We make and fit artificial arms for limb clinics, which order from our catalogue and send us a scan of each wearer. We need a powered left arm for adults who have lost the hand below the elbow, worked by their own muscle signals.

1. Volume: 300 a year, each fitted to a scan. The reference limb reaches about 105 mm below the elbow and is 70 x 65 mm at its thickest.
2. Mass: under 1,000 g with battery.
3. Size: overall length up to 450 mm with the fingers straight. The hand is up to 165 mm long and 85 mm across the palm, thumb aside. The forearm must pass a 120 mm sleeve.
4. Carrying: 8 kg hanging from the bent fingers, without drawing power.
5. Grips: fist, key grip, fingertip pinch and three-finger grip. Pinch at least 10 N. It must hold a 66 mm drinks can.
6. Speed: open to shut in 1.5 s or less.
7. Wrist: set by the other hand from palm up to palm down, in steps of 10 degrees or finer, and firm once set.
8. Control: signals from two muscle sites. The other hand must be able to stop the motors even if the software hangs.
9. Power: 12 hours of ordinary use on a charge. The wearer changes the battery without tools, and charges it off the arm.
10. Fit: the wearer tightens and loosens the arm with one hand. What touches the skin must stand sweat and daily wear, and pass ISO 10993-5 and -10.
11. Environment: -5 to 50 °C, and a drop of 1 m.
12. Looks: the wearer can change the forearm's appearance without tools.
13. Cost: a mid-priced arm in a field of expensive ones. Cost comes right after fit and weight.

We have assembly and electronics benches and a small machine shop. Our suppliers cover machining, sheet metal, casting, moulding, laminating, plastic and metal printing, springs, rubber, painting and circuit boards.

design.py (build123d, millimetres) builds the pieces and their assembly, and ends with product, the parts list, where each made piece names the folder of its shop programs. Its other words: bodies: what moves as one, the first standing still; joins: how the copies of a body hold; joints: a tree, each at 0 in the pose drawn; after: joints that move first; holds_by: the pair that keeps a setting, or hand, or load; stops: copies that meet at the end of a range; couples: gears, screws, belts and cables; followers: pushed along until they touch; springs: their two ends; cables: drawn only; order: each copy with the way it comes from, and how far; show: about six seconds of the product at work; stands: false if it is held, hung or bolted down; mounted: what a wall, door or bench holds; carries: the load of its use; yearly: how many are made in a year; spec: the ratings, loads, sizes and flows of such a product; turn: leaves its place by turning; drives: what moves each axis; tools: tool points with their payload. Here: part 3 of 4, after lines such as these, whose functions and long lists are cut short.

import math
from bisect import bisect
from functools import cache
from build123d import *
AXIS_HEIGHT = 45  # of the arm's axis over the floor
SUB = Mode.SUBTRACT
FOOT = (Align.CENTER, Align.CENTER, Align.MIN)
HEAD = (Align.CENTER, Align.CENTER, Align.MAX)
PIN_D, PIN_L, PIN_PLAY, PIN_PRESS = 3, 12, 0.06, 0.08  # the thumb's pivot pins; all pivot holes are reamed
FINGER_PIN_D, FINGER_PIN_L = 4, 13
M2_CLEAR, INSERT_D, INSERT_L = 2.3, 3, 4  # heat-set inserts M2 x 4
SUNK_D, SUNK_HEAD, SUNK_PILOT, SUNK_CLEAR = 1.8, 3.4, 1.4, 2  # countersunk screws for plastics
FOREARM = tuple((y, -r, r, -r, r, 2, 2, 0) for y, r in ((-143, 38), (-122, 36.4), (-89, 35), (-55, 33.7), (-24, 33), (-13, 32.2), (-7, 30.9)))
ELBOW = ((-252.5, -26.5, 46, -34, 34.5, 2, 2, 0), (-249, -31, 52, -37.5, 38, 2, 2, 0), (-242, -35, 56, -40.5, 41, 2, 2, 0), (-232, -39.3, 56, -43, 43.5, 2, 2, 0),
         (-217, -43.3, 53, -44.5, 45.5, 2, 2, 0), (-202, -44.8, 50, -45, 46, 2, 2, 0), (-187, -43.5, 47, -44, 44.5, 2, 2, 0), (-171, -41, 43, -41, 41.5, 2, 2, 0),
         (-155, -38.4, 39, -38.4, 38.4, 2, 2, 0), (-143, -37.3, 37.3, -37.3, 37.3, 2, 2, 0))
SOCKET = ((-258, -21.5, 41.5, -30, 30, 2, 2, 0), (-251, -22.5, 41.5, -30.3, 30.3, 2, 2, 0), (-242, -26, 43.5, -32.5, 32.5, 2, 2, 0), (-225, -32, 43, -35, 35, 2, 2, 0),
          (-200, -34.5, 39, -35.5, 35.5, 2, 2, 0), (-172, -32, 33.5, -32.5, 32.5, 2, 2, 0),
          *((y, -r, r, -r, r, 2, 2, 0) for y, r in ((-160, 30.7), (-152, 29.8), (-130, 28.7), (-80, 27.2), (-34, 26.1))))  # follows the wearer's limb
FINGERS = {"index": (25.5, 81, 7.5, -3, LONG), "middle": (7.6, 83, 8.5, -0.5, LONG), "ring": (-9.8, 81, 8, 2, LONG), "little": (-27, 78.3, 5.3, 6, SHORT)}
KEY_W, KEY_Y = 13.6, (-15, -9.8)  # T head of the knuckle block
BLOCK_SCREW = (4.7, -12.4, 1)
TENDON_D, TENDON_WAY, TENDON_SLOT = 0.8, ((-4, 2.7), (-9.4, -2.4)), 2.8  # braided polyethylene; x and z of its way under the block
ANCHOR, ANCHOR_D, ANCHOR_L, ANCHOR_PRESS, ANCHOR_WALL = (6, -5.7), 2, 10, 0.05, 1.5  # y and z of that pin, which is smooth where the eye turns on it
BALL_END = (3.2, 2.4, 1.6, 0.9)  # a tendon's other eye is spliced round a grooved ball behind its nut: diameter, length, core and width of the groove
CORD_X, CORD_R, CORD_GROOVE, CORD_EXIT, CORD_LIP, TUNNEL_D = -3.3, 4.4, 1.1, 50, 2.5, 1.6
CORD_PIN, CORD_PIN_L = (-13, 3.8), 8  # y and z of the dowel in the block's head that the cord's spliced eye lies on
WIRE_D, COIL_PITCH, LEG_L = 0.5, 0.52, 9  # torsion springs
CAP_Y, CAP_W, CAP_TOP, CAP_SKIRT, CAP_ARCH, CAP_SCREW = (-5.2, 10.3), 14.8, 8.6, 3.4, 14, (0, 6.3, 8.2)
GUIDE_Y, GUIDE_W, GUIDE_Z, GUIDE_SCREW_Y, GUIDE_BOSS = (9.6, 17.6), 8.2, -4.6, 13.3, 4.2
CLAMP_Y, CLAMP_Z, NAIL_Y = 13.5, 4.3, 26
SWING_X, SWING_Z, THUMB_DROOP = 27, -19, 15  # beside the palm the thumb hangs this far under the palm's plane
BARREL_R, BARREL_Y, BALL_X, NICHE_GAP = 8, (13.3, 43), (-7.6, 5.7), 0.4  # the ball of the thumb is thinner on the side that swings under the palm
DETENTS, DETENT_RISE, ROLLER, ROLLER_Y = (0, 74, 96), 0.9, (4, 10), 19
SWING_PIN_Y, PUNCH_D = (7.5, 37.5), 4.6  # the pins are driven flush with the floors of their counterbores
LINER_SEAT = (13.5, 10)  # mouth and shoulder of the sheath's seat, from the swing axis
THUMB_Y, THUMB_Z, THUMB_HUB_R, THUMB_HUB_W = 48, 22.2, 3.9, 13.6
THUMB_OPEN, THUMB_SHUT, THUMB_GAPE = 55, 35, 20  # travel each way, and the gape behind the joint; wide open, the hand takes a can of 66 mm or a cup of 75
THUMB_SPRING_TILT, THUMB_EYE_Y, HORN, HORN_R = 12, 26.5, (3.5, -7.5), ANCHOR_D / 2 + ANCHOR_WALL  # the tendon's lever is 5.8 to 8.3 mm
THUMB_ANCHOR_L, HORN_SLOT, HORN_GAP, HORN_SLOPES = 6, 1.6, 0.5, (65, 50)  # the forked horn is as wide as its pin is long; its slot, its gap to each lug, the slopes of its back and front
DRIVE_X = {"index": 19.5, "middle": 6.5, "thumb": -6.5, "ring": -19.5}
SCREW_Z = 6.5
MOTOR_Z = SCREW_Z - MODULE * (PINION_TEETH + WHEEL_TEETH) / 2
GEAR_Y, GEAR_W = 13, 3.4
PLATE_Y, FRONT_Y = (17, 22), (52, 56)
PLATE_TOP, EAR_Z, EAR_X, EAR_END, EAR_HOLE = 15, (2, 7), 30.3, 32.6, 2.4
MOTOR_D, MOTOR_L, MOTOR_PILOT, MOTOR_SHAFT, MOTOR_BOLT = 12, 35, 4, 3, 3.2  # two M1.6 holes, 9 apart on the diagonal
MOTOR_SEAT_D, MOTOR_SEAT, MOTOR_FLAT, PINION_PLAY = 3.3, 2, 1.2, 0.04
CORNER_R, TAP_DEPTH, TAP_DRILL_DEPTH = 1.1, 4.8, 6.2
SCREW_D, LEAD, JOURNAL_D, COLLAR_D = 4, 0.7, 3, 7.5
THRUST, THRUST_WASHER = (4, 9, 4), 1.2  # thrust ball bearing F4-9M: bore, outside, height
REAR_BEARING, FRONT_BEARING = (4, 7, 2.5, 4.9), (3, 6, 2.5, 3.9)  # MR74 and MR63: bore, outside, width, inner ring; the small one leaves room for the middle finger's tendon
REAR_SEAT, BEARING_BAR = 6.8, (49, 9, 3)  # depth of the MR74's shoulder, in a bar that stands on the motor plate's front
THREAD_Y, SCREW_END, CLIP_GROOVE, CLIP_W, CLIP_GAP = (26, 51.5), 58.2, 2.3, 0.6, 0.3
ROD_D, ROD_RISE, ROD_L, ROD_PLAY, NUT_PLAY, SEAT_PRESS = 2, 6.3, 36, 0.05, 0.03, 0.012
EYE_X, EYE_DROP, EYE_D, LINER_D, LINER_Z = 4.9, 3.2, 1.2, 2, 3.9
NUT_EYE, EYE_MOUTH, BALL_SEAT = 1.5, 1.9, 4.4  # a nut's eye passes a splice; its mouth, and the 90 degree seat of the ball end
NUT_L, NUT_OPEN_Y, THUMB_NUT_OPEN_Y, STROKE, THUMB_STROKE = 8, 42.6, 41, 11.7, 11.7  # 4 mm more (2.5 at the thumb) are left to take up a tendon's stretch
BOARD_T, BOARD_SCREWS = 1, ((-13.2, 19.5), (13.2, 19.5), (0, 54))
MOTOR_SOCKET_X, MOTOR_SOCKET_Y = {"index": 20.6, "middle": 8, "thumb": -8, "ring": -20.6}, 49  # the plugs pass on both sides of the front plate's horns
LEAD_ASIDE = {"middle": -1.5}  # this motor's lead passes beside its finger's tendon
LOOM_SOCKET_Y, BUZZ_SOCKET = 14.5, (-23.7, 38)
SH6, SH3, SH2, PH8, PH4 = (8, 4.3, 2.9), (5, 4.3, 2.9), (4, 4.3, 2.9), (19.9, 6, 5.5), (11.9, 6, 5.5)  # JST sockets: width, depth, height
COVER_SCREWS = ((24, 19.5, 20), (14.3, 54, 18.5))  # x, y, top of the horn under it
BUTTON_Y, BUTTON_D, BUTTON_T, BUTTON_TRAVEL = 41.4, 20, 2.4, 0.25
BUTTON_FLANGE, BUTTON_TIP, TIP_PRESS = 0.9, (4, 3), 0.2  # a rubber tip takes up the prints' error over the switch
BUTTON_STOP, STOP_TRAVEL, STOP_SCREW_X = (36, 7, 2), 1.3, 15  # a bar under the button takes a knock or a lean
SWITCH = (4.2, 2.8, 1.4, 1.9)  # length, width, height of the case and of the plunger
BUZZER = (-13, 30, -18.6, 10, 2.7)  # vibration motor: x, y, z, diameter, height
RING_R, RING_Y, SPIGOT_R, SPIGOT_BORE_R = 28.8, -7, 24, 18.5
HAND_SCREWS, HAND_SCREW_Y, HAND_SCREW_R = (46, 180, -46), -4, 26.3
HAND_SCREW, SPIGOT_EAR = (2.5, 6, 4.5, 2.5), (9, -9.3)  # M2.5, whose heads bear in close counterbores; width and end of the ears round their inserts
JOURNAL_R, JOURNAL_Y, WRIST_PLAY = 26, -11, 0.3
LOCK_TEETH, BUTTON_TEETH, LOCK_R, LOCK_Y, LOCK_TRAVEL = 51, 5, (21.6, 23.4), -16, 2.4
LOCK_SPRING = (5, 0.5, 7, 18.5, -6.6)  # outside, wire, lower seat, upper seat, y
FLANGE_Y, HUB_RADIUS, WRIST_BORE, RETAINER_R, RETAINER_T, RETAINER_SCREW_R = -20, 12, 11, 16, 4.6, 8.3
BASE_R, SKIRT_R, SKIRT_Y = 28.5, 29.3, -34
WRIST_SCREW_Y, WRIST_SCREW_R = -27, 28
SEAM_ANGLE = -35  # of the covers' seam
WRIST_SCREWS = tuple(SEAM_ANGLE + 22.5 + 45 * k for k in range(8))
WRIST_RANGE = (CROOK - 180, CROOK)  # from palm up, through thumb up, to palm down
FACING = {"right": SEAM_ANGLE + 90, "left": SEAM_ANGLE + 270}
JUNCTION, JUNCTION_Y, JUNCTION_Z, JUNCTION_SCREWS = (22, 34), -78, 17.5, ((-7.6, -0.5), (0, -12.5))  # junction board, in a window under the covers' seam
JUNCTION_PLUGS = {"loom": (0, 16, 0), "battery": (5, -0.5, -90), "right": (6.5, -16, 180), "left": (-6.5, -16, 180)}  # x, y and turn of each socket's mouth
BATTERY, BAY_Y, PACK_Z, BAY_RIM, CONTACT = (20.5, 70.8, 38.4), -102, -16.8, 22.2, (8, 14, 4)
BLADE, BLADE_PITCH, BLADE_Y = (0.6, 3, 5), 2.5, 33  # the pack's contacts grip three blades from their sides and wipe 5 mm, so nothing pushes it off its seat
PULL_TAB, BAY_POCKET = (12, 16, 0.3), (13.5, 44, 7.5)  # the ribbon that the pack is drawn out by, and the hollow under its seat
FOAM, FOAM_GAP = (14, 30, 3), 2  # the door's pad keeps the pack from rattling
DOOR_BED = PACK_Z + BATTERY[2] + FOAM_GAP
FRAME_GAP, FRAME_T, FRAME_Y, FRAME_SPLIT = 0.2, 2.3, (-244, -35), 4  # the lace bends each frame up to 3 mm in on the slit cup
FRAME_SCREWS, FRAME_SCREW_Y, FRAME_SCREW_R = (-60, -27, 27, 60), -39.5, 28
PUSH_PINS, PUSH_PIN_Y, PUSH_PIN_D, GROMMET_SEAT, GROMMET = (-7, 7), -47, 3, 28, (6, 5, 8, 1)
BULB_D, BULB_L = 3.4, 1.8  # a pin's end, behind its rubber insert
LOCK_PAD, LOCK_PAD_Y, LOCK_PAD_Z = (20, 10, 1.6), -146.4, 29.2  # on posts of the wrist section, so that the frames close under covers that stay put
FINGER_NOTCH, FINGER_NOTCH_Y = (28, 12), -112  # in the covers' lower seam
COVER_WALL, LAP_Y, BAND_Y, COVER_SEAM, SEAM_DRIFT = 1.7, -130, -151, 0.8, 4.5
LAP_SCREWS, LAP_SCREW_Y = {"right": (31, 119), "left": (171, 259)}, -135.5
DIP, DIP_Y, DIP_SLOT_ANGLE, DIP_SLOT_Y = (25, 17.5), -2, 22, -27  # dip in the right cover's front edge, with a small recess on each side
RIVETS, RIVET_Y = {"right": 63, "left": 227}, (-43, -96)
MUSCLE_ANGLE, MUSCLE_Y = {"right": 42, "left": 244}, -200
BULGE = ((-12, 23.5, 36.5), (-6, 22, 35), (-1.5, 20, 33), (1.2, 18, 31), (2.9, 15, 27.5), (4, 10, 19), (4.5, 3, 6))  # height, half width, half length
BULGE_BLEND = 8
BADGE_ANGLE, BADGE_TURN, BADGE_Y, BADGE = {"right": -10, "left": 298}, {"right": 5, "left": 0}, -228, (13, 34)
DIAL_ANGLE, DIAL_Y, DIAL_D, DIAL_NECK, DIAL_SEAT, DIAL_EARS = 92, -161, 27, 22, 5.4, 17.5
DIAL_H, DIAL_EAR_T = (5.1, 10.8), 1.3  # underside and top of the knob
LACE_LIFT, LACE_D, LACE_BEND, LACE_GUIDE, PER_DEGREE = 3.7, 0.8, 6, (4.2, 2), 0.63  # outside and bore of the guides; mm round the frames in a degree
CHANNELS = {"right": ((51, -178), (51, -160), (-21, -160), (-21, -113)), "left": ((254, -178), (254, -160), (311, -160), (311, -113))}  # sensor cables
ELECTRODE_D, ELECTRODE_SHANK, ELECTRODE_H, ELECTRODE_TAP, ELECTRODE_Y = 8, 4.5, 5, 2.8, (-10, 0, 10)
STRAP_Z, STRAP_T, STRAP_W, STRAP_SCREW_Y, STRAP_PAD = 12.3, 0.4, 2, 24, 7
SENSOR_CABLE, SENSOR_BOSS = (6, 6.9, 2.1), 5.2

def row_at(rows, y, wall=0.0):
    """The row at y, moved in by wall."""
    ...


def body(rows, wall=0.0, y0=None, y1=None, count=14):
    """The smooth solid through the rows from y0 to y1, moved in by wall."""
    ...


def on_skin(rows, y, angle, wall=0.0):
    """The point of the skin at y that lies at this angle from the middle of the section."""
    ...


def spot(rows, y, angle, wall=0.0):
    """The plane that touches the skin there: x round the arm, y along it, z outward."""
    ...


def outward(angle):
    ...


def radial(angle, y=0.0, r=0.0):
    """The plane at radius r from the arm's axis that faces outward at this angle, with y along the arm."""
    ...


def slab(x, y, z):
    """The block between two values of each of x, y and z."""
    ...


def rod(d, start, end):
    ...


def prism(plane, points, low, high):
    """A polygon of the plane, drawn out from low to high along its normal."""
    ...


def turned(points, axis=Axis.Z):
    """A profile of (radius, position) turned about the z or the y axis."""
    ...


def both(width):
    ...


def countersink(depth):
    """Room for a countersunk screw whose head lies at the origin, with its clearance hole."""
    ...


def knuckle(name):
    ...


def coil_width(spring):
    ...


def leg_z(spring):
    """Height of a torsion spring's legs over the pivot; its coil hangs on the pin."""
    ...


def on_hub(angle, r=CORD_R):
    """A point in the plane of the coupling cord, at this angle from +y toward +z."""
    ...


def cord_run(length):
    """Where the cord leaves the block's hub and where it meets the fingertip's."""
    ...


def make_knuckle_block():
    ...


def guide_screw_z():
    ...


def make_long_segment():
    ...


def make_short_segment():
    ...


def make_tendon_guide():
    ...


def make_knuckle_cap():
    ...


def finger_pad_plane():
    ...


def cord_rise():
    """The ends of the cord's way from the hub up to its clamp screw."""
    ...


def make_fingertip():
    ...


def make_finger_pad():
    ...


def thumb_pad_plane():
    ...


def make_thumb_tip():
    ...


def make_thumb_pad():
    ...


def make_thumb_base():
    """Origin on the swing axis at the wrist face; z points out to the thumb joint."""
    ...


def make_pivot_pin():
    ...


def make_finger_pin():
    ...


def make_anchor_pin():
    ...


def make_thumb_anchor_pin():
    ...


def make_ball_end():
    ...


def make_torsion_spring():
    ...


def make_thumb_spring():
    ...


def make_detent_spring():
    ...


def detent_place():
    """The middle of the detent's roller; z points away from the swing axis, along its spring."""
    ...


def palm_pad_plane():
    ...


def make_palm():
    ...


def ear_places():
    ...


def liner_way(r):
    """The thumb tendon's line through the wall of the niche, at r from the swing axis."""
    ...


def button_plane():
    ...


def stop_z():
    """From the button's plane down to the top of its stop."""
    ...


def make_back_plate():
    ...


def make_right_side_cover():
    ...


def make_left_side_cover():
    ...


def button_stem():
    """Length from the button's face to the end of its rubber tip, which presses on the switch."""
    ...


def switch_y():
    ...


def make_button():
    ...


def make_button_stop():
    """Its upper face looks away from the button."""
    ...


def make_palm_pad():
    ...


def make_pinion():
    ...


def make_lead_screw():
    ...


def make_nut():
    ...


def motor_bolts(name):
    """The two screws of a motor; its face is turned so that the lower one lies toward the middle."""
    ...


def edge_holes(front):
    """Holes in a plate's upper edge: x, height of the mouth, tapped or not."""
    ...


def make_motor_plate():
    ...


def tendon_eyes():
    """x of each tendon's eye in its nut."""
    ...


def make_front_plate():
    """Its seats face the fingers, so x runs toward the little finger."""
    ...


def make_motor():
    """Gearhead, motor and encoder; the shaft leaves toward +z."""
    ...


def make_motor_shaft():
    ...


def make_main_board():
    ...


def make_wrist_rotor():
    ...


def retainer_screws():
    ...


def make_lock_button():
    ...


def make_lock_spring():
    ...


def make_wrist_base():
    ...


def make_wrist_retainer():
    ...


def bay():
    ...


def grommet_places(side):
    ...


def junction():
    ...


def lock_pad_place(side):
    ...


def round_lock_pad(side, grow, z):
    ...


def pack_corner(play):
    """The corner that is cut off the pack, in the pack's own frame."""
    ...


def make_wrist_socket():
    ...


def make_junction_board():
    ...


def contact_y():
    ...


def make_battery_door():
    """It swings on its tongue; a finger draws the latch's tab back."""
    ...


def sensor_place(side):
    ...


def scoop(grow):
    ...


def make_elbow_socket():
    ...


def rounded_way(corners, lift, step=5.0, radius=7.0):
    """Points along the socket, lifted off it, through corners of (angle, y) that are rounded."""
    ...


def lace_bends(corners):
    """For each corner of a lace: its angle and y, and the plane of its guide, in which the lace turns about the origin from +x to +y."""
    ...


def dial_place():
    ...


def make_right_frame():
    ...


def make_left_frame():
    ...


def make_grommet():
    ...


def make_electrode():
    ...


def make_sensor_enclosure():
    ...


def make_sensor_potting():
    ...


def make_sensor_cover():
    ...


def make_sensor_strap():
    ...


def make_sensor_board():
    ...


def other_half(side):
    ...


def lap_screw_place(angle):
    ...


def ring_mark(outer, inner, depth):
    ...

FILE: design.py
def make_forearm_cover(side):
    facing = FACING[side]
    with BuildPart() as cover:
        add(body(FOREARM))
        add(body(FOREARM, COVER_WALL, FOREARM[0][0] - 1, FOREARM[-1][0] + 0.3), mode=SUB)
        add(other_half(side), mode=SUB)
        top = math.sqrt((row_at(FOREARM, PUSH_PIN_Y)[2] - 0.5) ** 2 - (PUSH_PINS[1] + 2.2) ** 2) - GROMMET_SEAT
        r, neck = PUSH_PIN_D / 2, -GROMMET[1]
        with Locations(*grommet_places(side)):  # push pins
            add(turned([(0, top), (2.2, top), (2.2, GROMMET[3]), (r, GROMMET[3]), (r, neck), (BULB_D / 2, neck - 0.4), (BULB_D / 2, neck - 0.7), (r - 0.4, neck - BULB_L), (0, neck - BULB_L)]))
        with BuildSketch(radial(SEAM_ANGLE + 180, FINGER_NOTCH_Y, 25)):
            SlotOverall(*FINGER_NOTCH, rotation=90)
        extrude(amount=20, mode=SUB)
        marks = [spot(FOREARM, -13, SEAM_ANGLE) * ring_mark(8, 6.4, 0.7)]
        marks += [spot(FOREARM, y, RIVETS[side]) * ring_mark(3.6, 2, 0.6) for y in RIVET_Y]
        marks += [lap_screw_place(a) * countersink(3) for a in LAP_SCREWS[side]]
        if side == "right":
            with BuildSketch(radial(facing, DIP_Y)):
                Ellipse(*DIP)
            extrude(amount=40, mode=SUB)
            marks += [spot(FOREARM, DIP_SLOT_Y, facing + way * DIP_SLOT_ANGLE).location * Rot(0, 0, way * 35) * slab(both(3), both(7), (-0.6, 2)) for way in (-1, 1)]
            marks += [spot(FOREARM, y, angle).location * Rot(0, 0, turn) * slab(both(0.6), both(long), (-0.6, 2)) for y, angle, turn, long in ((-29.4, 12.6, 46, 8), (-34.1, 24.6, 63, 9.6))]
        add(marks, mode=SUB)
    return cover.part


def make_right_forearm_cover():
    return make_forearm_cover("right")


def make_left_forearm_cover():
    return make_forearm_cover("left")


def bulge(side, wall):
    """The oval dome over a muscle sensor."""
    sizes = [(high - wall, wide - wall * min(wide / 15, 1), long - wall * min(wide / 15, 1)) for high, wide, long in BULGE]
    return spot(ELBOW, MUSCLE_Y, MUSCLE_ANGLE[side]).location * Rot(90, 0, 0) * body(tuple((high, -wide, wide, -long, long, 2, 2, 0) for high, wide, long in sizes), count=16)


def badge(side):
    """Grooves of the oblong plate near the elbow."""
    with BuildPart() as grooves:
        with BuildSketch(spot(ELBOW, BADGE_Y, BADGE_ANGLE[side]).offset(-8).location * Rot(0, 0, BADGE_TURN[side])):
            SlotOverall(BADGE[1], BADGE[0], rotation=90)
            SlotOverall(BADGE[1] - 3.6, BADGE[0] - 3.6, rotation=90, mode=SUB)
            with Locations((0, (BADGE[1] - BADGE[0]) / 2)):
                Circle(5.2)
                Circle(4.2, mode=SUB)
                RegularPolygon(2, 6, rotation=30)
            with Locations((0, -6)):
                Rectangle(BADGE[0] - 1, 1)
        extrude(amount=12)
    return grooves.part - body(ELBOW, 0.8, -250, -205, 10)


def make_elbow_cover(side):
    joint, pad_boss = FOREARM[0][0] - 0.1, round_lock_pad(side, 0.4, (2 * LOCK_PAD[2], 20))
    with BuildPart() as cover:
        add(body(ELBOW, 0, None, joint, 20))
        add(bulge(side, 0))
        fillet(cover.edges(Select.NEW), BULGE_BLEND)
        add(body(FOREARM, COVER_WALL + 0.1, joint - 1, LAP_Y, 4))  # the lap under the forearm cover
        add(body(ELBOW, COVER_WALL, ELBOW[0][0] - 0.3, joint - 3, 20) - pad_boss, mode=SUB)
        add(bulge(side, COVER_WALL), mode=SUB)
        add(body(FOREARM, 2 * COVER_WALL, joint - 4, LAP_Y + 1, 4) - [pad_boss, *(lap_screw_place(a) * rod(5, (0, 0, 0), (0, 0, -5.1)) for a in LAP_SCREWS[side])], mode=SUB)
        add([other_half(side), scoop(4)], mode=SUB)
        marks = [badge(side), slab((-60, 60), (BAND_Y - 0.5, BAND_Y + 0.5), (-60, 60)) - body(ELBOW, 0.7, BAND_Y - 1, BAND_Y + 1, 2)]
        marks += [lap_screw_place(a) * rod(SUNK_PILOT, (0, 0, 0), (0, 0, -6)) for a in LAP_SCREWS[side]]
        if side == "right":
            marks += [spot(ELBOW, -147, 38) * ring_mark(4, 2.4, 0.5), spot(ELBOW, -147, 54) * slab(both(0.8), both(6), (-0.5, 2))]
            marks.append(dial_place() * slab((-5, 8), (0, DIAL_EARS + 4.5), (-5, DIAL_EAR_T + 0.5)))  # room for the dial's ear
            with BuildSketch(dial_place().offset(-5).location * Rot(0, 0, 15)):  # opening of the dial, drawn out so that the cover passes its knob
                with Locations((5, 0)):
                    SlotOverall(DIAL_D + 1.5 + 10, DIAL_D + 1.5)
            extrude(amount=20, mode=SUB)
        for mark in marks:
            add(mark, mode=SUB)
    return cover.part


def make_right_elbow_cover():
    return make_elbow_cover("right")


def make_left_elbow_cover():
    return make_elbow_cover("left")


# ================================================================ Bought parts
def make_screw(d, length, head, high, kind):
    """A cap, pan or tapping screw with its drive recess."""
    tip = (0.2, 0.8 * d) if kind == "tapping" else (0.38 * d, 0.12 * d)
    top = [(head / 2, 0.9 * high), (0.46 * head, high)] if kind == "cap" else [(head / 2, 0.5 * high), (0.32 * head, high)]
    with BuildPart() as screw:
        add(turned([(0, -length), (tip[0], -length), (d / 2, tip[1] - length), (d / 2, 0), (head / 2, 0), *top, (0, high)]))
        with BuildSketch(Plane.XY.offset(high)):
            if kind == "cap":
                RegularPolygon(0.4 * d, 6, major_radius=False)
            else:
                Rectangle(0.5 * head, 0.12 * head)
                Rectangle(0.12 * head, 0.5 * head)
        extrude(amount=-0.55 * high, mode=SUB)
    return screw.part


def make_sunk_screw(length):
    with BuildPart() as screw:
        add(turned([(0, -length), (0.6, -length), (SUNK_D / 2, 0.5 - length), (SUNK_D / 2, (SUNK_D - SUNK_HEAD) / 2), (SUNK_HEAD / 2, 0), (0, 0)]))
        with BuildSketch():
            RegularPolygon(0.7, 6)
        extrude(amount=-0.7, mode=SUB)
    return screw.part


def make_button_tip():
    r, high = BUTTON_TIP[0] / 2, BUTTON_TIP[1]
    with BuildPart() as tip:
        add(turned([(0, 0), (0.6 * r, 0), (r, high / 3), (r, high), (0, high)]))
    return tip.part


def make_pin(d, length):
    with BuildPart() as pin:
        Cylinder(d / 2, length, align=FOOT)
        chamfer(pin.edges().filter_by(GeomType.CIRCLE), d / 10)
    return pin.part


def make_ring(bore, outside, high):
    with BuildPart() as ring:
        Cylinder(outside / 2, high, align=FOOT)
        Hole(bore / 2)
    return ring.part


def make_insert(d):
    with BuildPart() as insert:
        Cylinder((d + 1) / 2, INSERT_L, align=HEAD)
        Hole(d / 2)
    return insert.part


def make_inner_ring(bearing):
    return make_ring(bearing[0], bearing[3], bearing[2])

def make_outer_ring(bearing):
    _, outside, wide, inner = bearing
    r, lip, seal = outside / 2, outside / 2 - (outside - inner) / 4, inner / 2 + 0.02
    with BuildPart() as ring:
        add(turned([(lip, 0), (r, 0), (r, wide), (lip, wide), (lip, wide - 0.3), (seal, wide - 0.3), (seal, 0.3), (lip, 0.3)]))
    return ring.part


def make_thrust_shaft_ring():
    return make_ring(THRUST[0], THRUST[1] - 0.2, THRUST_WASHER)


def make_thrust_housing_ring():
    """The housing washer with the ball cage."""
    with BuildPart() as ring:
        r, bore, high = THRUST[1] / 2, THRUST[0] / 2 + 0.1, THRUST[2]
        add(turned([(bore, THRUST_WASHER), (r - 0.4, THRUST_WASHER), (r - 0.4, high - THRUST_WASHER), (r, high - THRUST_WASHER), (r, high), (bore, high)]))
    return ring.part


def make_clip():
    with BuildPart() as clip:
        add(make_ring(CLIP_GROOVE, 6, CLIP_W))
        add(prism(Plane.XY, [(0, 0.97), (1, 0.97), (4, 2.2), (4, -2.2), (1, -0.97), (0, -0.97)], 0, 1), mode=SUB)
    return clip.part


def make_socket(size):
    """A side-entry socket; its mouth lies at the origin and faces +y."""
    wide, deep, high = size
    with BuildPart() as socket:
        add(slab(both(wide), (-deep, 0), (0, high)))
        add(slab(both(wide - 1.2), (-0.65 * deep, 0), (0.5, high - 0.5)), mode=SUB)
        add(slab(both(1), (-0.65 * deep, 0), (1, high)), mode=SUB)  # keyway
    return socket.part


def make_plug(size):
    wide, deep, high = size
    with BuildPart() as plug:
        add(slab(both(wide - 1.16), (-0.65 * deep, 0), (0.5, high - 0.5)))
        add([slab(both(0.9), (-0.65 * deep, 0), (1, high - 0.1)), slab(both(wide), (0, 2), (0.2, high - 0.2))])
    return plug.part


def make_switch():
    with BuildPart() as switch:
        Box(*SWITCH[:3], align=FOOT)
        with Locations((0, 0, SWITCH[3] - 1 - BUTTON_TRAVEL)):
            Cylinder(1, 2, align=FOOT, mode=SUB)
    return switch.part


def make_switch_plunger():
    with BuildPart() as plunger:
        with Locations((0, 0, SWITCH[3])):
            Cylinder(0.9, 1, align=HEAD)
    return plunger.part


def make_vibration_motor():
    with BuildPart() as motor:
        Cylinder(BUZZER[3] / 2, BUZZER[4], align=FOOT)
    return motor.part


def make_battery():
    with BuildPart() as pack:
        with BuildSketch(Plane.XZ):
            with Locations((0, BATTERY[2] / 2)):
                RectangleRounded(BATTERY[0], BATTERY[2], 3)
        extrude(amount=BATTERY[1] / 2, both=True)
        add(pack_corner(0), mode=SUB)
        with Locations((0, BATTERY[1] / 2, BATTERY[2])):  # the ribbon lies folded flat
            Box(*PULL_TAB, align=(Align.CENTER, Align.MAX, Align.MIN))
        with Locations((0, BLADE_Y + 0.5, 0)), GridLocations(BLADE_PITCH, 0, 3, 1):  # slots of its contacts
            Box(BLADE[0], BLADE[1] + 2, BLADE[2] + 1, align=FOOT, mode=SUB)
    return pack.part


def make_battery_pad():
    with BuildPart() as pad:
        Box(*FOAM, align=FOOT)
    return pad.part


def make_battery_contact():
    with BuildPart() as contact:
        Box(*CONTACT, align=HEAD)
        with Locations((0, BAY_Y + BLADE_Y - contact_y(), 0)), GridLocations(BLADE_PITCH, 0, 3, 1):
            Box(*BLADE, align=FOOT)
        chamfer(contact.edges().group_by(Axis.Z)[-1].filter_by(Axis.Y), 0.2)
    return contact.part


def make_lock_pad():
    with BuildPart() as pad:
        Box(*LOCK_PAD, align=FOOT)
    return pad.part


def make_dial_base():
    with BuildPart() as base:
        with BuildSketch():
            SlotOverall(2 * DIAL_EARS + 5, 6, rotation=90)
        extrude(amount=DIAL_EAR_T)
        with Locations((0, -DIAL_EARS, DIAL_EAR_T), (0, DIAL_EARS, DIAL_EAR_T)):
            add(countersink(2), mode=SUB)
        Cylinder(DIAL_NECK / 2, DIAL_H[0] - 0.1, align=FOOT)
        Cylinder(4, DIAL_H[0] + 3, align=FOOT)
    return base.part


def make_dial_knob():
    r, (low, high) = DIAL_D / 2, DIAL_H
    with BuildPart() as knob:
        add(turned([(4.05, low), (r - 1, low), (r, low + 1), (r, high - 1.8), (r - 1.2, high - 0.5), (r - 3, high - 0.5), (r - 3.5, high), (0, high), (0, low + 3.1), (4.05, low + 3.1)]))
        with PolarLocations(r + 7.5, 8):  # finger hollows
            Cylinder(8, 40, mode=SUB)
    return knob.part


# ================================================================ Places
ARM = Pos(0, 0, AXIS_HEIGHT)
ALONG, BACK, SIDEWAYS = Rot(-90, 0, 0), Rot(90, 0, 0), Rot(0, 90, 0)  # z toward the fingers, the elbow, the thumb
KNUCKLES = [ARM * knuckle(name) for name in FINGERS]
MIDDLES = [place * Pos(0, finger[4], 0) for place, finger in zip(KNUCKLES, FINGERS.values())]
SWING = ARM * Pos(SWING_X, 0, SWING_Z) * Rot(0, 90 + THUMB_DROOP, 0)
THUMB = SWING * Pos(0, THUMB_Y, THUMB_Z)
THUMB_PULLED = THUMB_STROKE * THUMB_OPEN / (THUMB_OPEN + THUMB_SHUT)
NUT_Y = {name: THUMB_NUT_OPEN_Y - THUMB_PULLED if name == "thumb" else NUT_OPEN_Y for name in DRIVE_X}
NUT_OF = {"index": 1, "middle": 2, "thumb": 3, "ring": 4, "little": 4}
BALL_ENDS = {name: ARM * Pos(x, list(NUT_Y.values())[NUT_OF[name] - 1] + BALL_SEAT / 2 - BALL_END[0] / math.sqrt(2), SCREW_Z - EYE_DROP) for name, x in tendon_eyes().items()}
PIVOTS = [*KNUCKLES, *MIDDLES]
THUMB_PIVOT = THUMB * Rot(THUMB_SPRING_TILT, 0, 0)
DETENT = ARM * detent_place()
BUTTON = ARM * button_plane().location
STOP_FOOT = BUTTON * Pos(0, 0, stop_z() - BUTTON_STOP[2])
MOTORS = [ARM * Pos(x, PLATE_Y[1], MOTOR_Z) * BACK * Rot(0, 0, 90 * (x < 0)) for x in DRIVE_X.values()]
BOARD_TOP = PLATE_TOP + BOARD_T
MOTOR_SOCKETS = [ARM * Pos(x, MOTOR_SOCKET_Y, BOARD_TOP) for x in MOTOR_SOCKET_X.values()]
JUNCTION_BOARD = ARM * junction().location
PLUGS = {name: JUNCTION_BOARD * Pos(x, y, BOARD_T) * Rot(0, 0, turn) for name, (x, y, turn) in JUNCTION_PLUGS.items()}
LOOM_SOCKETS = [ARM * Pos(0, LOOM_SOCKET_Y, BOARD_TOP) * Rot(0, 0, 180), PLUGS["loom"]]
BUZZ_PLACE = ARM * Pos(*BUZZ_SOCKET, BOARD_TOP) * Rot(0, 0, 90)
SENSORS = [ARM * sensor_place(side).location for side in FACING]
BAY = ARM * bay().location
DIAL = ARM * dial_place().location
LOCK_PADS = [ARM * lock_pad_place(side).location for side in FACING]


def on_screws(y, rise=0.0):
    """A place on each lead screw's axis at y, with z toward the fingers and x down."""
    return [ARM * Pos(x, y, SCREW_Z + rise) * ALONG * Rot(0, 0, 90) for x in DRIVE_X.values()]


def at(place, *point):
    return list((place * Pos(*(point or (0, 0, 0)))).position)


def way(place, *direction):
    return list((place * Pos(*direction)).position - place.position)


def copies(name, *numbers):
    return [f"{name}-{n}" for n in numbers]


if __name__ == "__main__":
    pin, finger_pin, anchor_pin, spring = make_pivot_pin(), make_finger_pin(), make_anchor_pin(), make_torsion_spring()
    cord_pin, ball_end = make_pin(ANCHOR_D, CORD_PIN_L), make_ball_end()
    insert, hand_insert, hand_screw = make_insert(2), make_insert(HAND_SCREW[0]), make_screw(*HAND_SCREW, "cap")
    block, long_segment, guide, cap, fingertip, finger_pad = make_knuckle_block(), make_long_segment(), make_tendon_guide(), make_knuckle_cap(), make_fingertip(), make_finger_pad()
    motor, shaft, pinion, lead_screw, nut, guide_rod, clip = make_motor(), make_motor_shaft(), make_pinion(), make_lead_screw(), make_nut(), make_pin(ROD_D, ROD_L), make_clip()
    rear_inner, rear_outer, front_inner, front_outer = make_inner_ring(REAR_BEARING), make_outer_ring(REAR_BEARING), make_inner_ring(FRONT_BEARING), make_outer_ring(FRONT_BEARING)
    shaft_ring, housing_ring = make_thrust_shaft_ring(), make_thrust_housing_ring()
    motor_socket, motor_plug, loom_socket, loom_plug, sensor_socket, sensor_plug = make_socket(SH6), make_plug(SH6), make_socket(PH8), make_plug(PH8), make_socket(SH3), make_plug(SH3)
    enclosure, sensor_cover, strap, sensor_board, electrode = make_sensor_enclosure(), make_sensor_cover(), make_sensor_strap(), make_sensor_board(), make_electrode()
    grommet, lock_pad, potting = make_grommet(), make_lock_pad(), make_sensor_potting()
    cap_screw, motor_screw = make_screw(2, 6, 3.8, 2, "cap"), make_screw(1.6, 5, 3, 1.6, "cap")
    plate_screw, board_screw, electrode_screw = make_screw(2, 8, 3.8, 2, "cap"), make_screw(2, 5, 4, 1.6, "pan"), make_screw(2, 3, 4, 1.6, "pan")
    short_tapping, long_tapping, socket_screw = make_screw(2.2, 4.5, 4.2, 1.83, "tapping"), make_screw(2.2, 13, 4.2, 1.83, "tapping"), make_screw(2.9, 9.5, 5.5, 2.41, "tapping")
    tapping, short_sunk, long_sunk = make_screw(2.2, 6.5, 4.2, 1.83, "tapping"), make_sunk_screw(5), make_sunk_screw(8)
    assembly = Compound(children=[
        ARM * make_palm(),  # Palm-1
        ARM * make_back_plate(),  # Back plate-1
        ARM * make_right_side_cover(),  # Right side cover-1
        ARM * make_left_side_cover(),  # Left side cover-1
        BUTTON * make_button(),  # Button-1
        BUTTON * Pos(0, 0, -button_stem()) * make_button_tip(),  # Button tip-1
        BUTTON * Pos(0, 0, stop_z()) * Rot(180, 0, 0) * make_button_stop(),  # Button stop-1
        *[STOP_FOOT * Pos(x, 0, 0) * Rot(180, 0, 0) * short_sunk for x in (-STOP_SCREW_X, STOP_SCREW_X)],  # Button stop screw
        ARM * palm_pad_plane().offset(0.2).location * make_palm_pad(),  # Palm pad-1
        *[ARM * Pos(side * x, y, horn + 2) * cap_screw for x, y, horn in COVER_SCREWS for side in (-1, 1)],  # Back plate screw
        *[place * block for place in KNUCKLES],  # Knuckle block
        *[place * Pos(*BLOCK_SCREW) * long_tapping for place in KNUCKLES],  # Knuckle screw
        *[place * long_segment for place in KNUCKLES[:3]],  # Finger segment
        KNUCKLES[3] * make_short_segment(),  # Little finger segment-1
        *[place * guide for place in KNUCKLES],  # Tendon guide
        *[place * Pos(0, GUIDE_SCREW_Y, guide_screw_z()) * long_sunk for place in KNUCKLES],  # Guide screw
        *[place * cap for place in KNUCKLES],  # Knuckle cap
        *[place * Pos(*CAP_SCREW) * short_sunk for place in KNUCKLES],  # Cap screw
        *[place * fingertip for place in MIDDLES],  # Fingertip
        *[place * finger_pad_plane().location * finger_pad for place in MIDDLES],  # Finger pad
        *[place * Pos(0, CLAMP_Y, CLAMP_Z) * tapping for place in MIDDLES],  # Tendon screw
        *[place * spring for place in PIVOTS],  # Torsion spring
        *[place * Pos(-FINGER_PIN_L / 2, 0, 0) * SIDEWAYS * finger_pin for place in PIVOTS],  # Finger pin
        *[place * Pos(-ANCHOR_L / 2, *ANCHOR) * SIDEWAYS * anchor_pin for place in KNUCKLES],  # Anchor pin
        *[place * Pos(-KEY_W / 2, *CORD_PIN) * SIDEWAYS * cord_pin for place in KNUCKLES],  # Cord pin
        THUMB_PIVOT * make_thumb_spring(),  # Thumb spring-1
        THUMB_PIVOT * Pos(-PIN_L / 2, 0, 0) * SIDEWAYS * pin,  # Pivot pin-1
        SWING * make_thumb_base(),  # Thumb base-1
        THUMB * make_thumb_tip(),  # Thumb tip-1
        THUMB * Pos(-THUMB_ANCHOR_L / 2, *HORN) * SIDEWAYS * make_thumb_anchor_pin(),  # Thumb anchor pin-1
        THUMB * thumb_pad_plane().location * make_thumb_pad(),  # Thumb pad-1
        SWING * Pos(0, SWING_PIN_Y[0] + PIN_L, 0) * BACK * pin,  # Pivot pin-2
        SWING * Pos(0, SWING_PIN_Y[1], 0) * ALONG * pin,  # Pivot pin-3
        DETENT * Pos(0, -ROLLER[1] / 2, 0) * ALONG * make_pin(*ROLLER),  # Detent roller-1
        DETENT * Pos(0, 0, ROLLER[0] / 2) * make_detent_spring(),  # Detent spring-1
        ARM * Pos(0, PLATE_Y[0], 0) * BACK * make_motor_plate(),  # Motor plate-1
        ARM * Pos(0, FRONT_Y[1], 0) * Rot(0, 0, 180) * BACK * make_front_plate(),  # Front plate-1
        *[place * motor for place in MOTORS],  # Gearmotor
        *[ARM * Pos(x, PLATE_Y[1], MOTOR_Z) * BACK * shaft for x in DRIVE_X.values()],  # Gearmotor shaft
        *[ARM * Pos(x, PLATE_Y[0] + MOTOR_SEAT, z) * BACK * motor_screw for name in DRIVE_X for x, z in motor_bolts(name)],  # Motor screw
        *[place * pinion for place in on_screws(GEAR_Y, MOTOR_Z - SCREW_Z)],  # Pinion
        *[place * lead_screw for place in on_screws(GEAR_Y)],  # Lead screw
        *[place * shaft_ring for place in on_screws(PLATE_Y[0])],  # Thrust bearing shaft ring
        *[place * housing_ring for place in on_screws(PLATE_Y[0])],  # Thrust bearing housing ring
        *[place * rear_inner for place in on_screws(PLATE_Y[0] + REAR_SEAT - REAR_BEARING[2])],  # Rear bearing inner ring
        *[place * rear_outer for place in on_screws(PLATE_Y[0] + REAR_SEAT - REAR_BEARING[2])],  # Rear bearing outer ring
        *[place * front_inner for place in on_screws(FRONT_Y[1] - FRONT_BEARING[2])],  # Front bearing inner ring
        *[place * front_outer for place in on_screws(FRONT_Y[1] - FRONT_BEARING[2])],  # Front bearing outer ring
        *[place * clip for place in on_screws(FRONT_Y[1] + CLIP_GAP + 0.02)],  # E-clip
        *[ARM * Pos(x, NUT_Y[name] + NUT_L, SCREW_Z) * BACK * nut for name, x in DRIVE_X.items()],  # Drive nut
        *[place * ball_end for place in BALL_ENDS.values()],  # Ball end
        *[place * guide_rod for place in on_screws(PLATE_Y[0] + 1, ROD_RISE)],  # Guide rod
        *[ARM * Pos(x, y, EAR_Z[1]) * plate_screw for x, y in ear_places()],  # Motor block screw
        *[ARM * Pos(x, y, EAR_Z[0]) * insert for x, y in ear_places()],  # Insert
        *[ARM * radial(a, HAND_SCREW_Y, SPIGOT_R - 0.1).location * hand_insert for a in HAND_SCREWS],  # Hand insert
        ARM * Pos(0, 0, PLATE_TOP) * make_main_board(),  # Main board-1
        *[ARM * Pos(x, y, BOARD_TOP) * board_screw for x, y in BOARD_SCREWS],  # Board screw
        *[place * motor_socket for place in MOTOR_SOCKETS],  # Motor socket
        *[place * motor_plug for place in MOTOR_SOCKETS],  # Motor plug
        *[place * loom_socket for place in LOOM_SOCKETS],  # Loom socket
        *[place * loom_plug for place in LOOM_SOCKETS],  # Loom plug
        BUZZ_PLACE * make_socket(SH2),  # Vibration socket-1
        BUZZ_PLACE * make_plug(SH2),  # Vibration plug-1
        ARM * Pos(0, switch_y(), BOARD_TOP) * make_switch(),  # Switch-1
        ARM * Pos(0, switch_y(), BOARD_TOP) * make_switch_plunger(),  # Switch plunger-1
        ARM * Pos(*BUZZER[:3]) * make_vibration_motor(),  # Vibration motor-1
        ARM * make_wrist_rotor(),  # Wrist rotor-1
        *[ARM * radial(a, HAND_SCREW_Y, HAND_SCREW_R).location * hand_screw for a in HAND_SCREWS],  # Hand screw
        ARM * make_lock_button(),  # Lock button-1
        ARM * Pos(0, LOCK_SPRING[4], LOCK_SPRING[2]) * make_lock_spring(),  # Lock spring-1
        ARM * make_wrist_base(),  # Wrist base-1
        ARM * make_wrist_retainer(),  # Wrist retainer-1
        *[ARM * Pos(x, FLANGE_Y - WRIST_PLAY - RETAINER_T, z) * BACK * long_tapping for x, z in retainer_screws()],  # Retainer screw
        *[ARM * radial(a, WRIST_SCREW_Y, WRIST_SCREW_R).location * socket_screw for a in WRIST_SCREWS],  # Wrist screw
        ARM * make_wrist_socket(),  # Socket wrist section-1
        ARM * make_elbow_socket(),  # Socket elbow section-1
        ARM * make_right_frame(),  # Right frame-1
        ARM * make_left_frame(),  # Left frame-1
        *[ARM * radial(facing + a, FRAME_SCREW_Y, FRAME_SCREW_R).location * socket_screw for facing in FACING.values() for a in FRAME_SCREWS],  # Frame screw
        BAY * Pos(0, contact_y(), PACK_Z) * make_battery_contact(),  # Battery connector-1
        BAY * Pos(0, BAY_Y, DOOR_BED - FOAM[2]) * make_battery_pad(),  # Battery pad-1
        BAY * Pos(0, BAY_Y, PACK_Z) * make_battery(),  # Battery-1
        ARM * make_battery_door(),  # Battery door-1
        JUNCTION_BOARD * make_junction_board(),  # Junction board-1
        *[JUNCTION_BOARD * Pos(x, y, BOARD_T) * tapping for x, y in JUNCTION_SCREWS],  # Junction screw
        PLUGS["battery"] * make_socket(PH4),  # Battery socket-1
        PLUGS["battery"] * make_plug(PH4),  # Battery plug-1
        *[PLUGS[side] * sensor_socket for side in FACING],  # Sensor socket
        *[PLUGS[side] * sensor_plug for side in FACING],  # Sensor plug
        *[place * enclosure for place in SENSORS],  # Sensor enclosure
        *[place * Pos(0, y, 0) * electrode for place in SENSORS for y in ELECTRODE_Y],  # Electrode
        *[place * Pos(0, 0, ELECTRODE_H) * sensor_board for place in SENSORS],  # Sensor board
        *[place * Pos(0, y, ELECTRODE_H + BOARD_T) * electrode_screw for place in SENSORS for y in ELECTRODE_Y],  # Electrode screw
        *[place * potting for place in SENSORS],  # Sensor potting
        *[place * sensor_cover for place in SENSORS],  # Sensor cover
        *[place * Pos(0, 0, STRAP_Z) * strap for place in SENSORS],  # Sensor strap
        *[place * Pos(0, 0, STRAP_Z + STRAP_T) * short_tapping for place in SENSORS],  # Sensor pivot screw
        *[place * Pos(0, y, STRAP_Z + STRAP_T) * board_screw for place in SENSORS for y in (-STRAP_SCREW_Y, STRAP_SCREW_Y)],  # Strap screw
        *[place * Pos(0, y, STRAP_Z) * insert for place in SENSORS for y in (-STRAP_SCREW_Y, STRAP_SCREW_Y)],  # Insert
        DIAL * make_dial_base(),  # Dial base-1
        DIAL * make_dial_knob(),  # Dial knob-1
        *[DIAL * Pos(0, y, DIAL_EAR_T) * short_sunk for y in (-DIAL_EARS, DIAL_EARS)],  # Dial screw
        *[ARM * place * grommet for side in FACING for place in grommet_places(side)],  # Cover pin insert
        *[place * Pos(0, 0, k * LOCK_PAD[2]) * lock_pad for k in (0, 1) for place in LOCK_PADS],  # Interlocking pad
        ARM * make_right_forearm_cover(),  # Right forearm cover-1
        ARM * make_left_forearm_cover(),  # Left forearm cover-1
        ARM * make_right_elbow_cover(),  # Right elbow cover-1
        ARM * make_left_elbow_cover(),  # Left elbow cover-1
        *[ARM * lap_screw_place(a).location * short_sunk for side in FACING for a in LAP_SCREWS[side]],  # Cover screw
    ])


# ================================================================ Product
RED, BLACK, GREY, GRAPHITE = "#d2502a paint", "#343434 plastic", "#4a4748 plastic", "#3c3c3c paint"
X, Y, Z, LEFT, REAR, DOWN = [1, 0, 0], [0, 1, 0], [0, 0, 1], [-1, 0, 0], [0, -1, 0], [0, 0, -1]
FOUR = (1, 2, 3, 4)
SEGMENTS = [*copies("Finger segment", 1, 2, 3), "Little finger segment-1"]
MOTOR = "12 mm brushed DC gear motor 7.4 V 3 W, 16:1 planetary gearhead, 21 mNm at 0.4 A, 46 mNm at 0.9 A, 930 rpm, with magnetic encoder and suppression capacitors"
CORES = ((-1, "red plastic"), (0, "grey plastic"), (1, "black plastic"))  # side by side: supply, signals, return
MOTOR_WIRES = ("red", "blue", "yellow", "green", "black", "white")  # motor, +3V3, the encoder's two signals, ground, motor
DIAL_UNIT, SWITCH_UNIT = "lace dial, ratchet reel 27 mm", "tactile switch KMR241, 4 N, 32 V 50 mA"
THRUST_UNIT, REAR_UNIT = "thrust ball bearing F4-9M, 4 x 9 x 4, static rating 640 N", "ball bearing MR74ZZ, 4 x 7 x 2.5"
FRONT_UNIT = "ball bearing MR63ZZ, 3 x 6 x 2.5"


def made(name, material, finish, **more):
    return {name: {"folder": name.lower().replace(" ", "_"), "material": material, "finish": finish, **more}}


def printed(finish, *names):
    return {key: value for name in names for key, value in made(name, "PA12", finish).items()}


def bought(what, *names, **more):
    return {name: {"bought": what, **more} for name in names}


def thread(d, pitch, start, end, male=False):
    return {"male": male, "d": d, "pitch": pitch, "from": list(start), "to": list(end)}


def sunk_screws(length, *names, finish="stainless steel"):
    return bought(f"countersunk thread-forming screw for plastics {SUNK_D} x {length}", *names, material="stainless steel 304", finish=finish, grams=0.1,
                  threads=[thread(SUNK_D, -0.8, (0, 0, -0.8), (0, 0, -length), True)])


def edge_threads(front):
    middle = (FRONT_Y[0] - FRONT_Y[1] if front else PLATE_Y[0] - PLATE_Y[1]) / 2
    return [thread(2, 0.4, (x, top, middle), (x, top - TAP_DEPTH, middle)) for x, top, tapped in edge_holes(front) if tapped]


def put(names, direction, travel=25):
    return {"put": [names] if isinstance(names, str) else names, "from": list(direction), "travel": travel}


def each(names, directions, travel=15):
    return [put(name, direction, travel) for name, direction in zip(names, directions)]


def cable(d, finish, *legs):
    """A cable through the points of each (body, points); it heads from the point before to the point after."""
    points = [(name, Vector(*p)) for name, some in legs for p in some]
    heading = lambda k: ((points[min(k + 1, len(points) - 1)][1] - points[k][1]).normalized() if k < len(points) - 1 else Vector()) + ((points[k][1] - points[k - 1][1]).normalized() if k else Vector())
    return {"d": d, "finish": finish, "through": [[name, list(p), list(heading(k).normalized())] for k, (name, p) in enumerate(points)]}


def points(place, *some):
    return [at(place, *p) for p in some]


def bend(centre, first, second, count=4):
    """Points of a quarter circle or ellipse from centre + first to centre + second."""
    return [tuple(Vector(centre) + Vector(first) * math.cos(a := k * math.pi / 2 / count) + Vector(second) * math.sin(a)) for k in range(count + 1)]


def finger_steps(k):
    place, n = KNUCKLES[k], k + 1
    x, y, z, down, rear = way(place, *X), way(place, *Y), Z, DOWN, way(place, *REAR)
    return {"group": f"{list(FINGERS)[k]} finger", "steps": [
        {"put": [SEGMENTS[k]]}, put(f"Torsion spring-{n + 4}", y), put(f"Fingertip-{n}", y), put(f"Finger pin-{n + 4}", x), put(f"Finger pad-{n}", down),
        put(f"Torsion spring-{n}", rear), put(f"Knuckle block-{n}", rear), put(f"Finger pin-{n}", x), put(f"Cord pin-{n}", way(place, *LEFT)),
        put(f"Tendon screw-{n}", z), put(f"Tendon guide-{n}", down), put(f"Guide screw-{n}", z),
        put(f"Knuckle cap-{n}", z), put(f"Cap screw-{n}", z), put(f"Anchor pin-{n}", x)]}


def plug_in(name, socket):
    """A plug comes in by the window of the junction board, and then along its socket."""
    return {"put": [name], "path": [way(PLUGS[socket], 0, 4.2, 0), way(PLUGS[socket], 0, 0, 25)]}


def sensor_steps(k):
    n, out, three = k + 1, way(SENSORS[k], *Z), (3 * k + 1, 3 * k + 2, 3 * k + 3)
    return [{"group": f"sensor {n}", "steps": [{"put": [f"Sensor enclosure-{n}"]}, put(copies("Electrode", *three), way(SENSORS[k], *DOWN)), put(f"Sensor board-{n}", out), put(copies("Electrode screw", *three), out),
                                               {"put": [f"Sensor potting-{n}"], "in_place": "poured"}, put(f"Sensor cover-{n}", out), put(f"Sensor strap-{n}", out), put(f"Sensor pivot screw-{n}", out)]},
            put(copies("Insert", 5 + 2 * k, 6 + 2 * k), out), put(f"@sensor {n}", out, 30), put(copies("Strap screw", 2 * k + 1, 2 * k + 2), out), plug_in(f"Sensor plug-{n}", list(FACING)[k])]


def cover_steps(k):
    side = list(FACING)[k]
    out = outward(FACING[side])
    return [put(copies("Cover pin insert", 2 * k + 1, 2 * k + 2), out), put(f"Interlocking pad-{k + 1}", out),
            {"group": f"{side} cover", "steps": [{"put": [f"{side.title()} elbow cover-1"]}, put(f"{side.title()} forearm cover-1", out, 50),
                                                 *each(copies("Cover screw", 2 * k + 1, 2 * k + 2), [lap_screw_place(a).z_dir for a in LAP_SCREWS[side]]),
                                                 put(f"Interlocking pad-{k + 3}", -out, 10)]},
            {"put": [f"@{side} cover"], "path": [list(out * 12), list(out * 12 + outward(FACING[side] + 90) * 6), list(out * 45)]}]


def tendon(k):
    """From its eye on the ball end, behind the nut, straight to its eye on the anchor pin."""
    name = list(FINGERS)[k]
    x, z, drive = tendon_eyes()[name], SCREW_Z - EYE_DROP, list(DRIVE_X)[NUT_OF[name] - 1]
    return cable(TENDON_D, "white cord", (f"{drive} nut", [at(BALL_ENDS[name]), at(ARM, x, NUT_OPEN_Y + NUT_L - 0.5, z)]), (f"{name} finger", points(KNUCKLES[k], (0, *ANCHOR))))


def coupling_cord(k):
    name, (start, end), rise = list(FINGERS)[k], cord_run(list(FINGERS.values())[k][4]), cord_rise()
    return cable(TENDON_D, "white cord", ("hand", points(KNUCKLES[k], (CORD_X, *CORD_PIN), (CORD_X, KEY_Y[1], CORD_R), on_hub(90) - Vector(0, 2, 0), on_hub(90))),
                 (f"{name} finger", points(KNUCKLES[k], *(start + (end - start) * share for share in (0, 0.1, 0.9, 1)))),
                 (f"{name} fingertip", points(MIDDLES[k], *(on_hub(a) for a in (-90, -70, -CORD_EXIT)), rise[0], (rise[0] + rise[1]) / 2, rise[1])))


def thumb_tendon():
    x, horn = tendon_eyes()["thumb"], Vector(0, THUMB_Y + HORN[0], THUMB_Z + HORN[1])
    bell = [(0, THUMB_EYE_Y + y, z) for y, z in ((0.7, -1.6), (1.4, 0.6), (2.9, 2.2), (10, 6.3))]
    return cable(TENDON_D, "white cord", ("thumb nut", [at(BALL_ENDS["thumb"]), at(ARM, x, NUT_Y["thumb"] + NUT_L, SCREW_Z - EYE_DROP)]), ("hand", liner_points() + points(ARM, liner_way(BARREL_R - 2))),
                 ("thumb base", points(SWING, *bell)), ("thumb", points(SWING, horn)))


def liner_points():
    x, z, r = tendon_eyes()["thumb"], LINER_Z, 6.9
    loop = [(x * (1 + math.cos(a)) / 2, FRONT_Y[1] + r * math.sin(a), z - r + r * math.cos(a)) for a in (k * math.pi / 8 for k in range(9))]
    return points(ARM, (x, FRONT_Y[1] - 2, z), *loop, (0, 50, -10.4), (0, 44, -11.3), *bend((10, THUMB_EYE_Y + 11, -13.6), (-10, 0, 1.6), (0, -11, 0)), *(tuple(liner_way(r)) for r in LINER_SEAT))


def motor_lead(name, dx, finish):
    x, socket, z, tail = DRIVE_X[name], MOTOR_SOCKET_X[name], BOARD_TOP + SH6[2] / 2, PLATE_Y[1] + MOTOR_L
    upper, aside = bend((socket, tail, z - 4), (0, 0, 4), (0, 4, 0)), LEAD_ASIDE.get(name, 0)
    return cable(0.7, finish, ("hand", points(ARM * Pos(dx, 0, 0), (socket, MOTOR_SOCKET_Y + 2, z), (socket, FRONT_Y[1] - 2, z), *upper, (x + aside, tail + 4, 5), *bend((x, tail, MOTOR_Z + 4), (aside, 4, 0), (0, 0, -4)))))


def buzzer_lead(dy, finish):
    return cable(0.7, finish, ("hand", points(ARM * Pos(0, dy, 0), (BUZZER[0] - BUZZER[3] / 2, BUZZER[1], BUZZER[2] + 2), (-22, 31, -15.6), (-28, 33, -11), (-30.5, 36, -2), (-30.5, 38, 8),
                                              *bend((BUZZ_SOCKET[0] - 2, BUZZ_SOCKET[1], BOARD_TOP - 2.5), (-4, 0, 0), (0, 0, 4)))))


def swerve(start, end, count=8):
    """Points of an S bend that leaves start and reaches end along y."""
    start, end = Vector(start), Vector(end)
    return [start + (end - start) * (ease := (1 - math.cos(k * math.pi / count)) / 2) + Vector(0, (end.Y - start.Y) * (k / count - ease), 0) for k in range(count + 1)]


def wrist_loom(x, finish):
    """It is laid so that the wrist twists it a quarter turn each way."""
    z = BOARD_TOP + PH8[2] / 2
    line = [(0, LOOM_SOCKET_Y - 2, z), *bend((0, 11, z - 6), (0, 0, 6), (0, -6, 0)), *bend((0, -1, 6), (0, 6, 0), (0, 0, -6))]
    hand = [(x * (2 + math.cos(k * math.pi / (len(line) - 1))), v, w) for k, (_, v, w) in enumerate(line)]
    plug = (3 * x, JUNCTION_Y + JUNCTION_PLUGS["loom"][1] + 2, JUNCTION_Z + BOARD_T + PH8[2] / 2)
    middle = sum(WRIST_RANGE) / 2
    lay = [radial(middle + (SEAM_ANGLE - middle) * k / 3).from_local_coords((x, LOCK_Y + (SKIRT_Y - LOCK_Y) * k / 3, 0)) for k in range(3)]
    return cable(1.7, finish, ("hand", points(ARM, *hand)), ("forearm", points(ARM, *lay) + points(ARM * radial(SEAM_ANGLE).location, *swerve((x, SKIRT_Y, 0), plug))))


def battery_lead(dy, finish):
    x, y, _ = JUNCTION_PLUGS["battery"]
    contact, z = CONTACT[2] / 2 - PACK_Z, JUNCTION_Z + BOARD_T + PH4[2] / 2
    r, start = contact - x - 3, CONTACT[0] / 2 + 3
    return cable(1.8, finish, ("forearm", points(ARM * radial(SEAM_ANGLE, JUNCTION_Y + y + dy).location, (contact, 0, CONTACT[0] / 2), *bend((x + 3, 0, start), (r, 0, 0), (0, 0, z - start)), (x + 2, 0, z))))

def sensor_cable(n, core, finish):
    """One of the three cores, which lie side by side."""
    side, (x, z, wide) = list(FACING)[n], SENSOR_CABLE
    inside = [sensor_place(side).from_local_coords(p) for p in ((x, 14.6, ELECTRODE_H + BOARD_T + wide / 6), (x, 17.2, z - 0.1), (x, 19.5, z))]
    outside = rounded_way(CHANNELS[side], FRAME_GAP + FRAME_T + 1, 4, 14)[1:]
    plug = junction().from_local_coords((JUNCTION_PLUGS[side][0], JUNCTION_PLUGS[side][1] - 2, BOARD_T + SH3[2] / 2))
    line = inside + outside + swerve(outside[-1] + Vector(0, 1, 0), plug)
    aside = lambda k: (line[min(k + 1, len(line) - 1)] - line[max(k - 1, 0)]).cross(Vector(line[k].X, 0, line[k].Z)).normalized()
    return cable(wide / 3, finish, ("forearm", points(ARM, *(p + aside(k) * core * wide / 3 for k, p in enumerate(line)))))


def lace(corners, port):
    line = [(dial_place().location * Rot(0, 0, port) * Pos(DIAL_NECK / 2, 0, 1)).position]
    for (a0, y0), (a1, y1), (_, plane) in zip(corners, corners[1:], lace_bends(corners) + [(None, None)]):
        run = math.hypot((a1 - a0) * PER_DEGREE, y1 - y0)
        stations = range(0 if len(line) == 1 else LACE_BEND + 3, round(run - (LACE_BEND + 2 if plane else -3)), 3)
        line += [on_skin(SOCKET, y0 + (y1 - y0) * s / run, a0 + (a1 - a0) * s / run, -LACE_LIFT) for s in stations]
        line += [plane.from_local_coords(p) for p in bend((0, 0, 0), (LACE_BEND, 0, 0), (0, LACE_BEND, 0))] if plane else []
    return cable(LACE_D, "black cord", ("forearm", points(ARM, *line)))


def spring_ends(copy, place, sizes, parent, child):
    x, z = coil_width(sizes) / 2, leg_z(sizes)
    return {"copy": copy, "from": [parent, at(place, -x, -LEG_L, z)], "to": [child, at(place, x, LEG_L, z)]}


product = {
    "name": "Myoelectric prosthetic arm with bionic hand, left",
    "yearly": 300,
    "pieces": {
        **printed(BLACK, "Palm", "Knuckle block", "Finger segment", "Little finger segment", "Tendon guide", "Wrist rotor", "Lock button", "Wrist base", "Wrist retainer",
                  "Right frame", "Left frame", "Battery door", "Sensor cover", "Button stop"),
        **printed(GREY, "Fingertip", "Thumb base", "Thumb tip"),
        **printed(RED, "Back plate", "Knuckle cap", "Right forearm cover", "Left forearm cover"),
        **printed("#a9adb0 paint", "Right side cover", "Left side cover"),
        **printed(GRAPHITE, "Right elbow cover", "Left elbow cover"),
        **printed("#77787a plastic", "Socket wrist section", "Sensor enclosure"),
        **printed("#77787a plastic", "Socket elbow section"),
        **made("Sensor strap", "stainless spring steel 301", "stainless steel"),
        **made("Button", "resin", "#eef0ee plastic"),
        **made("Finger pad", "rubber NBR", "#4a4748 rubber"), **made("Thumb pad", "rubber NBR", "#4a4748 rubber"), **made("Palm pad", "rubber NBR", "#4a4748 rubber"),
        **made("Cover pin insert", "rubber NBR", "black rubber"),
        **made("Torsion spring", "stainless spring steel 301", "stainless steel"), **made("Thumb spring", "stainless spring steel 301", "stainless steel"),
        **made("Lock spring", "stainless steel 304", "stainless steel"), **made("Detent spring", "stainless steel 304", "stainless steel"),
        **made("Motor plate", "aluminium 6061-T6", "aluminium", threads=edge_threads(0)), **made("Front plate", "aluminium 6061-T6", "aluminium", threads=edge_threads(1)),
        **made("Pinion", "brass C360", "brass"), **made("Ball end", "brass C360", "brass"),
        **made("Pivot pin", "stainless steel 303", "stainless steel"), **made("Finger pin", "stainless steel 303", "stainless steel"),  # knurled at one end: a smooth dowel would creep out of nylon
        **made("Anchor pin", "stainless steel 303", "stainless steel"), **made("Thumb anchor pin", "stainless steel 303", "stainless steel"),
        **made("Lead screw", "stainless steel 303", "stainless steel", threads=[thread(SCREW_D, LEAD, (0, 0, THREAD_Y[0] - GEAR_Y), (0, 0, THREAD_Y[1] - GEAR_Y), True)]),
        **made("Drive nut", "brass C360", "brass", threads=[thread(SCREW_D, LEAD, (0, 0, NUT_L), (0, 0, 0))]),
        **made("Electrode", "stainless steel 316", "stainless steel", threads=[thread(2, 0.4, (0, 0, ELECTRODE_H), (0, 0, ELECTRODE_H - ELECTRODE_TAP))]),
        **made("Main board", "FR4", "#1d6b3a plastic"), **made("Sensor board", "FR4", "#1d6b3a plastic"), **made("Junction board", "FR4", "#1d6b3a plastic"),
        **bought(MOTOR, "Gearmotor", material="steel", finish="steel", grams=19, threads=[thread(1.6, 0.35, (s, s, 0), (s, s, -3)) for s in (-MOTOR_BOLT, MOTOR_BOLT)]),
        **bought(MOTOR, "Gearmotor shaft", material="steel", finish="steel", grams=1),
        **bought(THRUST_UNIT, "Thrust bearing shaft ring", material="bearing steel 100Cr6", finish="steel", grams=0.4),
        **bought(THRUST_UNIT, "Thrust bearing housing ring", material="bearing steel 100Cr6", finish="steel", grams=0.7),
        **bought(REAR_UNIT, "Rear bearing inner ring", material="bearing steel 100Cr6", finish="steel", grams=0.1),
        **bought(REAR_UNIT, "Rear bearing outer ring", material="bearing steel 100Cr6", finish="steel", grams=0.25),
        **bought(FRONT_UNIT, "Front bearing inner ring", material="bearing steel 100Cr6", finish="steel", grams=0.1),
        **bought(FRONT_UNIT, "Front bearing outer ring", material="bearing steel 100Cr6", finish="steel", grams=0.2),
        **bought(f"ISO2338 {ROLLER[0]}x{ROLLER[1]}", "Detent roller"),
        **bought(f"ISO2338 {ANCHOR_D}x{CORD_PIN_L}", "Cord pin"),  # the palm's keyway keeps it in
        **bought("DIN6799 2.3", "E-clip"), **bought("INSERT M2x4", "Insert"), **bought("INSERT M2.5x4", "Hand insert"),
        **bought(f"hardened dowel pin DIN 6325 {ROD_D} x {ROD_L}", "Guide rod", material="hardened shaft steel", finish="steel", grams=0.9),
        **bought("ISO4762 M2x6", "Back plate screw"), **bought("ISO4762 M2.5x6", "Hand screw"), **bought("ISO4762 M2x8", "Motor block screw"), **bought("ISO4762 M1.6x5", "Motor screw"),
        **bought("ISO7045 M2x5", "Board screw", "Strap screw"), **bought("ISO7045 M2x3", "Electrode screw"),
        **bought("TAPPING 2.2x4.5", "Sensor pivot screw"), **bought("TAPPING 2.2x6.5", "Tendon screw", "Junction screw"), **bought("TAPPING 2.2x13", "Knuckle screw", "Retainer screw"),
        **bought("TAPPING 2.9x9.5", "Wrist screw", "Frame screw"),
        **sunk_screws(5, "Cap screw", finish="blackened steel"), **sunk_screws(5, "Cover screw", "Dial screw", "Button stop screw"), **sunk_screws(8, "Guide screw"),
        **bought(f"self-adhesive silicone bumper {BUTTON_TIP[0]} x {BUTTON_TIP[1]}, 50 Shore A", "Button tip", material="silicone", finish="white rubber", grams=0.04),
        **bought("two-part polyurethane potting compound, 70 Shore A", "Sensor potting", material="rubber", finish="black rubber", grams=2.6),
        **bought(f"self-adhesive foam pad {FOAM[0]} x {FOAM[1]} x {FOAM[2]}", "Battery pad", material="foam", finish="black foam", grams=0.2),
        **bought("JST SH socket SM06B-SRSS-TB, 6-way 1 A", "Motor socket", material="PA6", finish="white plastic", grams=0.15),
        **bought("JST SH plug SHR-06V, 6-way 1 A", "Motor plug", material="PA6", finish="white plastic", grams=0.1),
        **bought("JST SH socket SM02B-SRSS-TB, 2-way 1 A", "Vibration socket", material="PA6", finish="white plastic", grams=0.1),
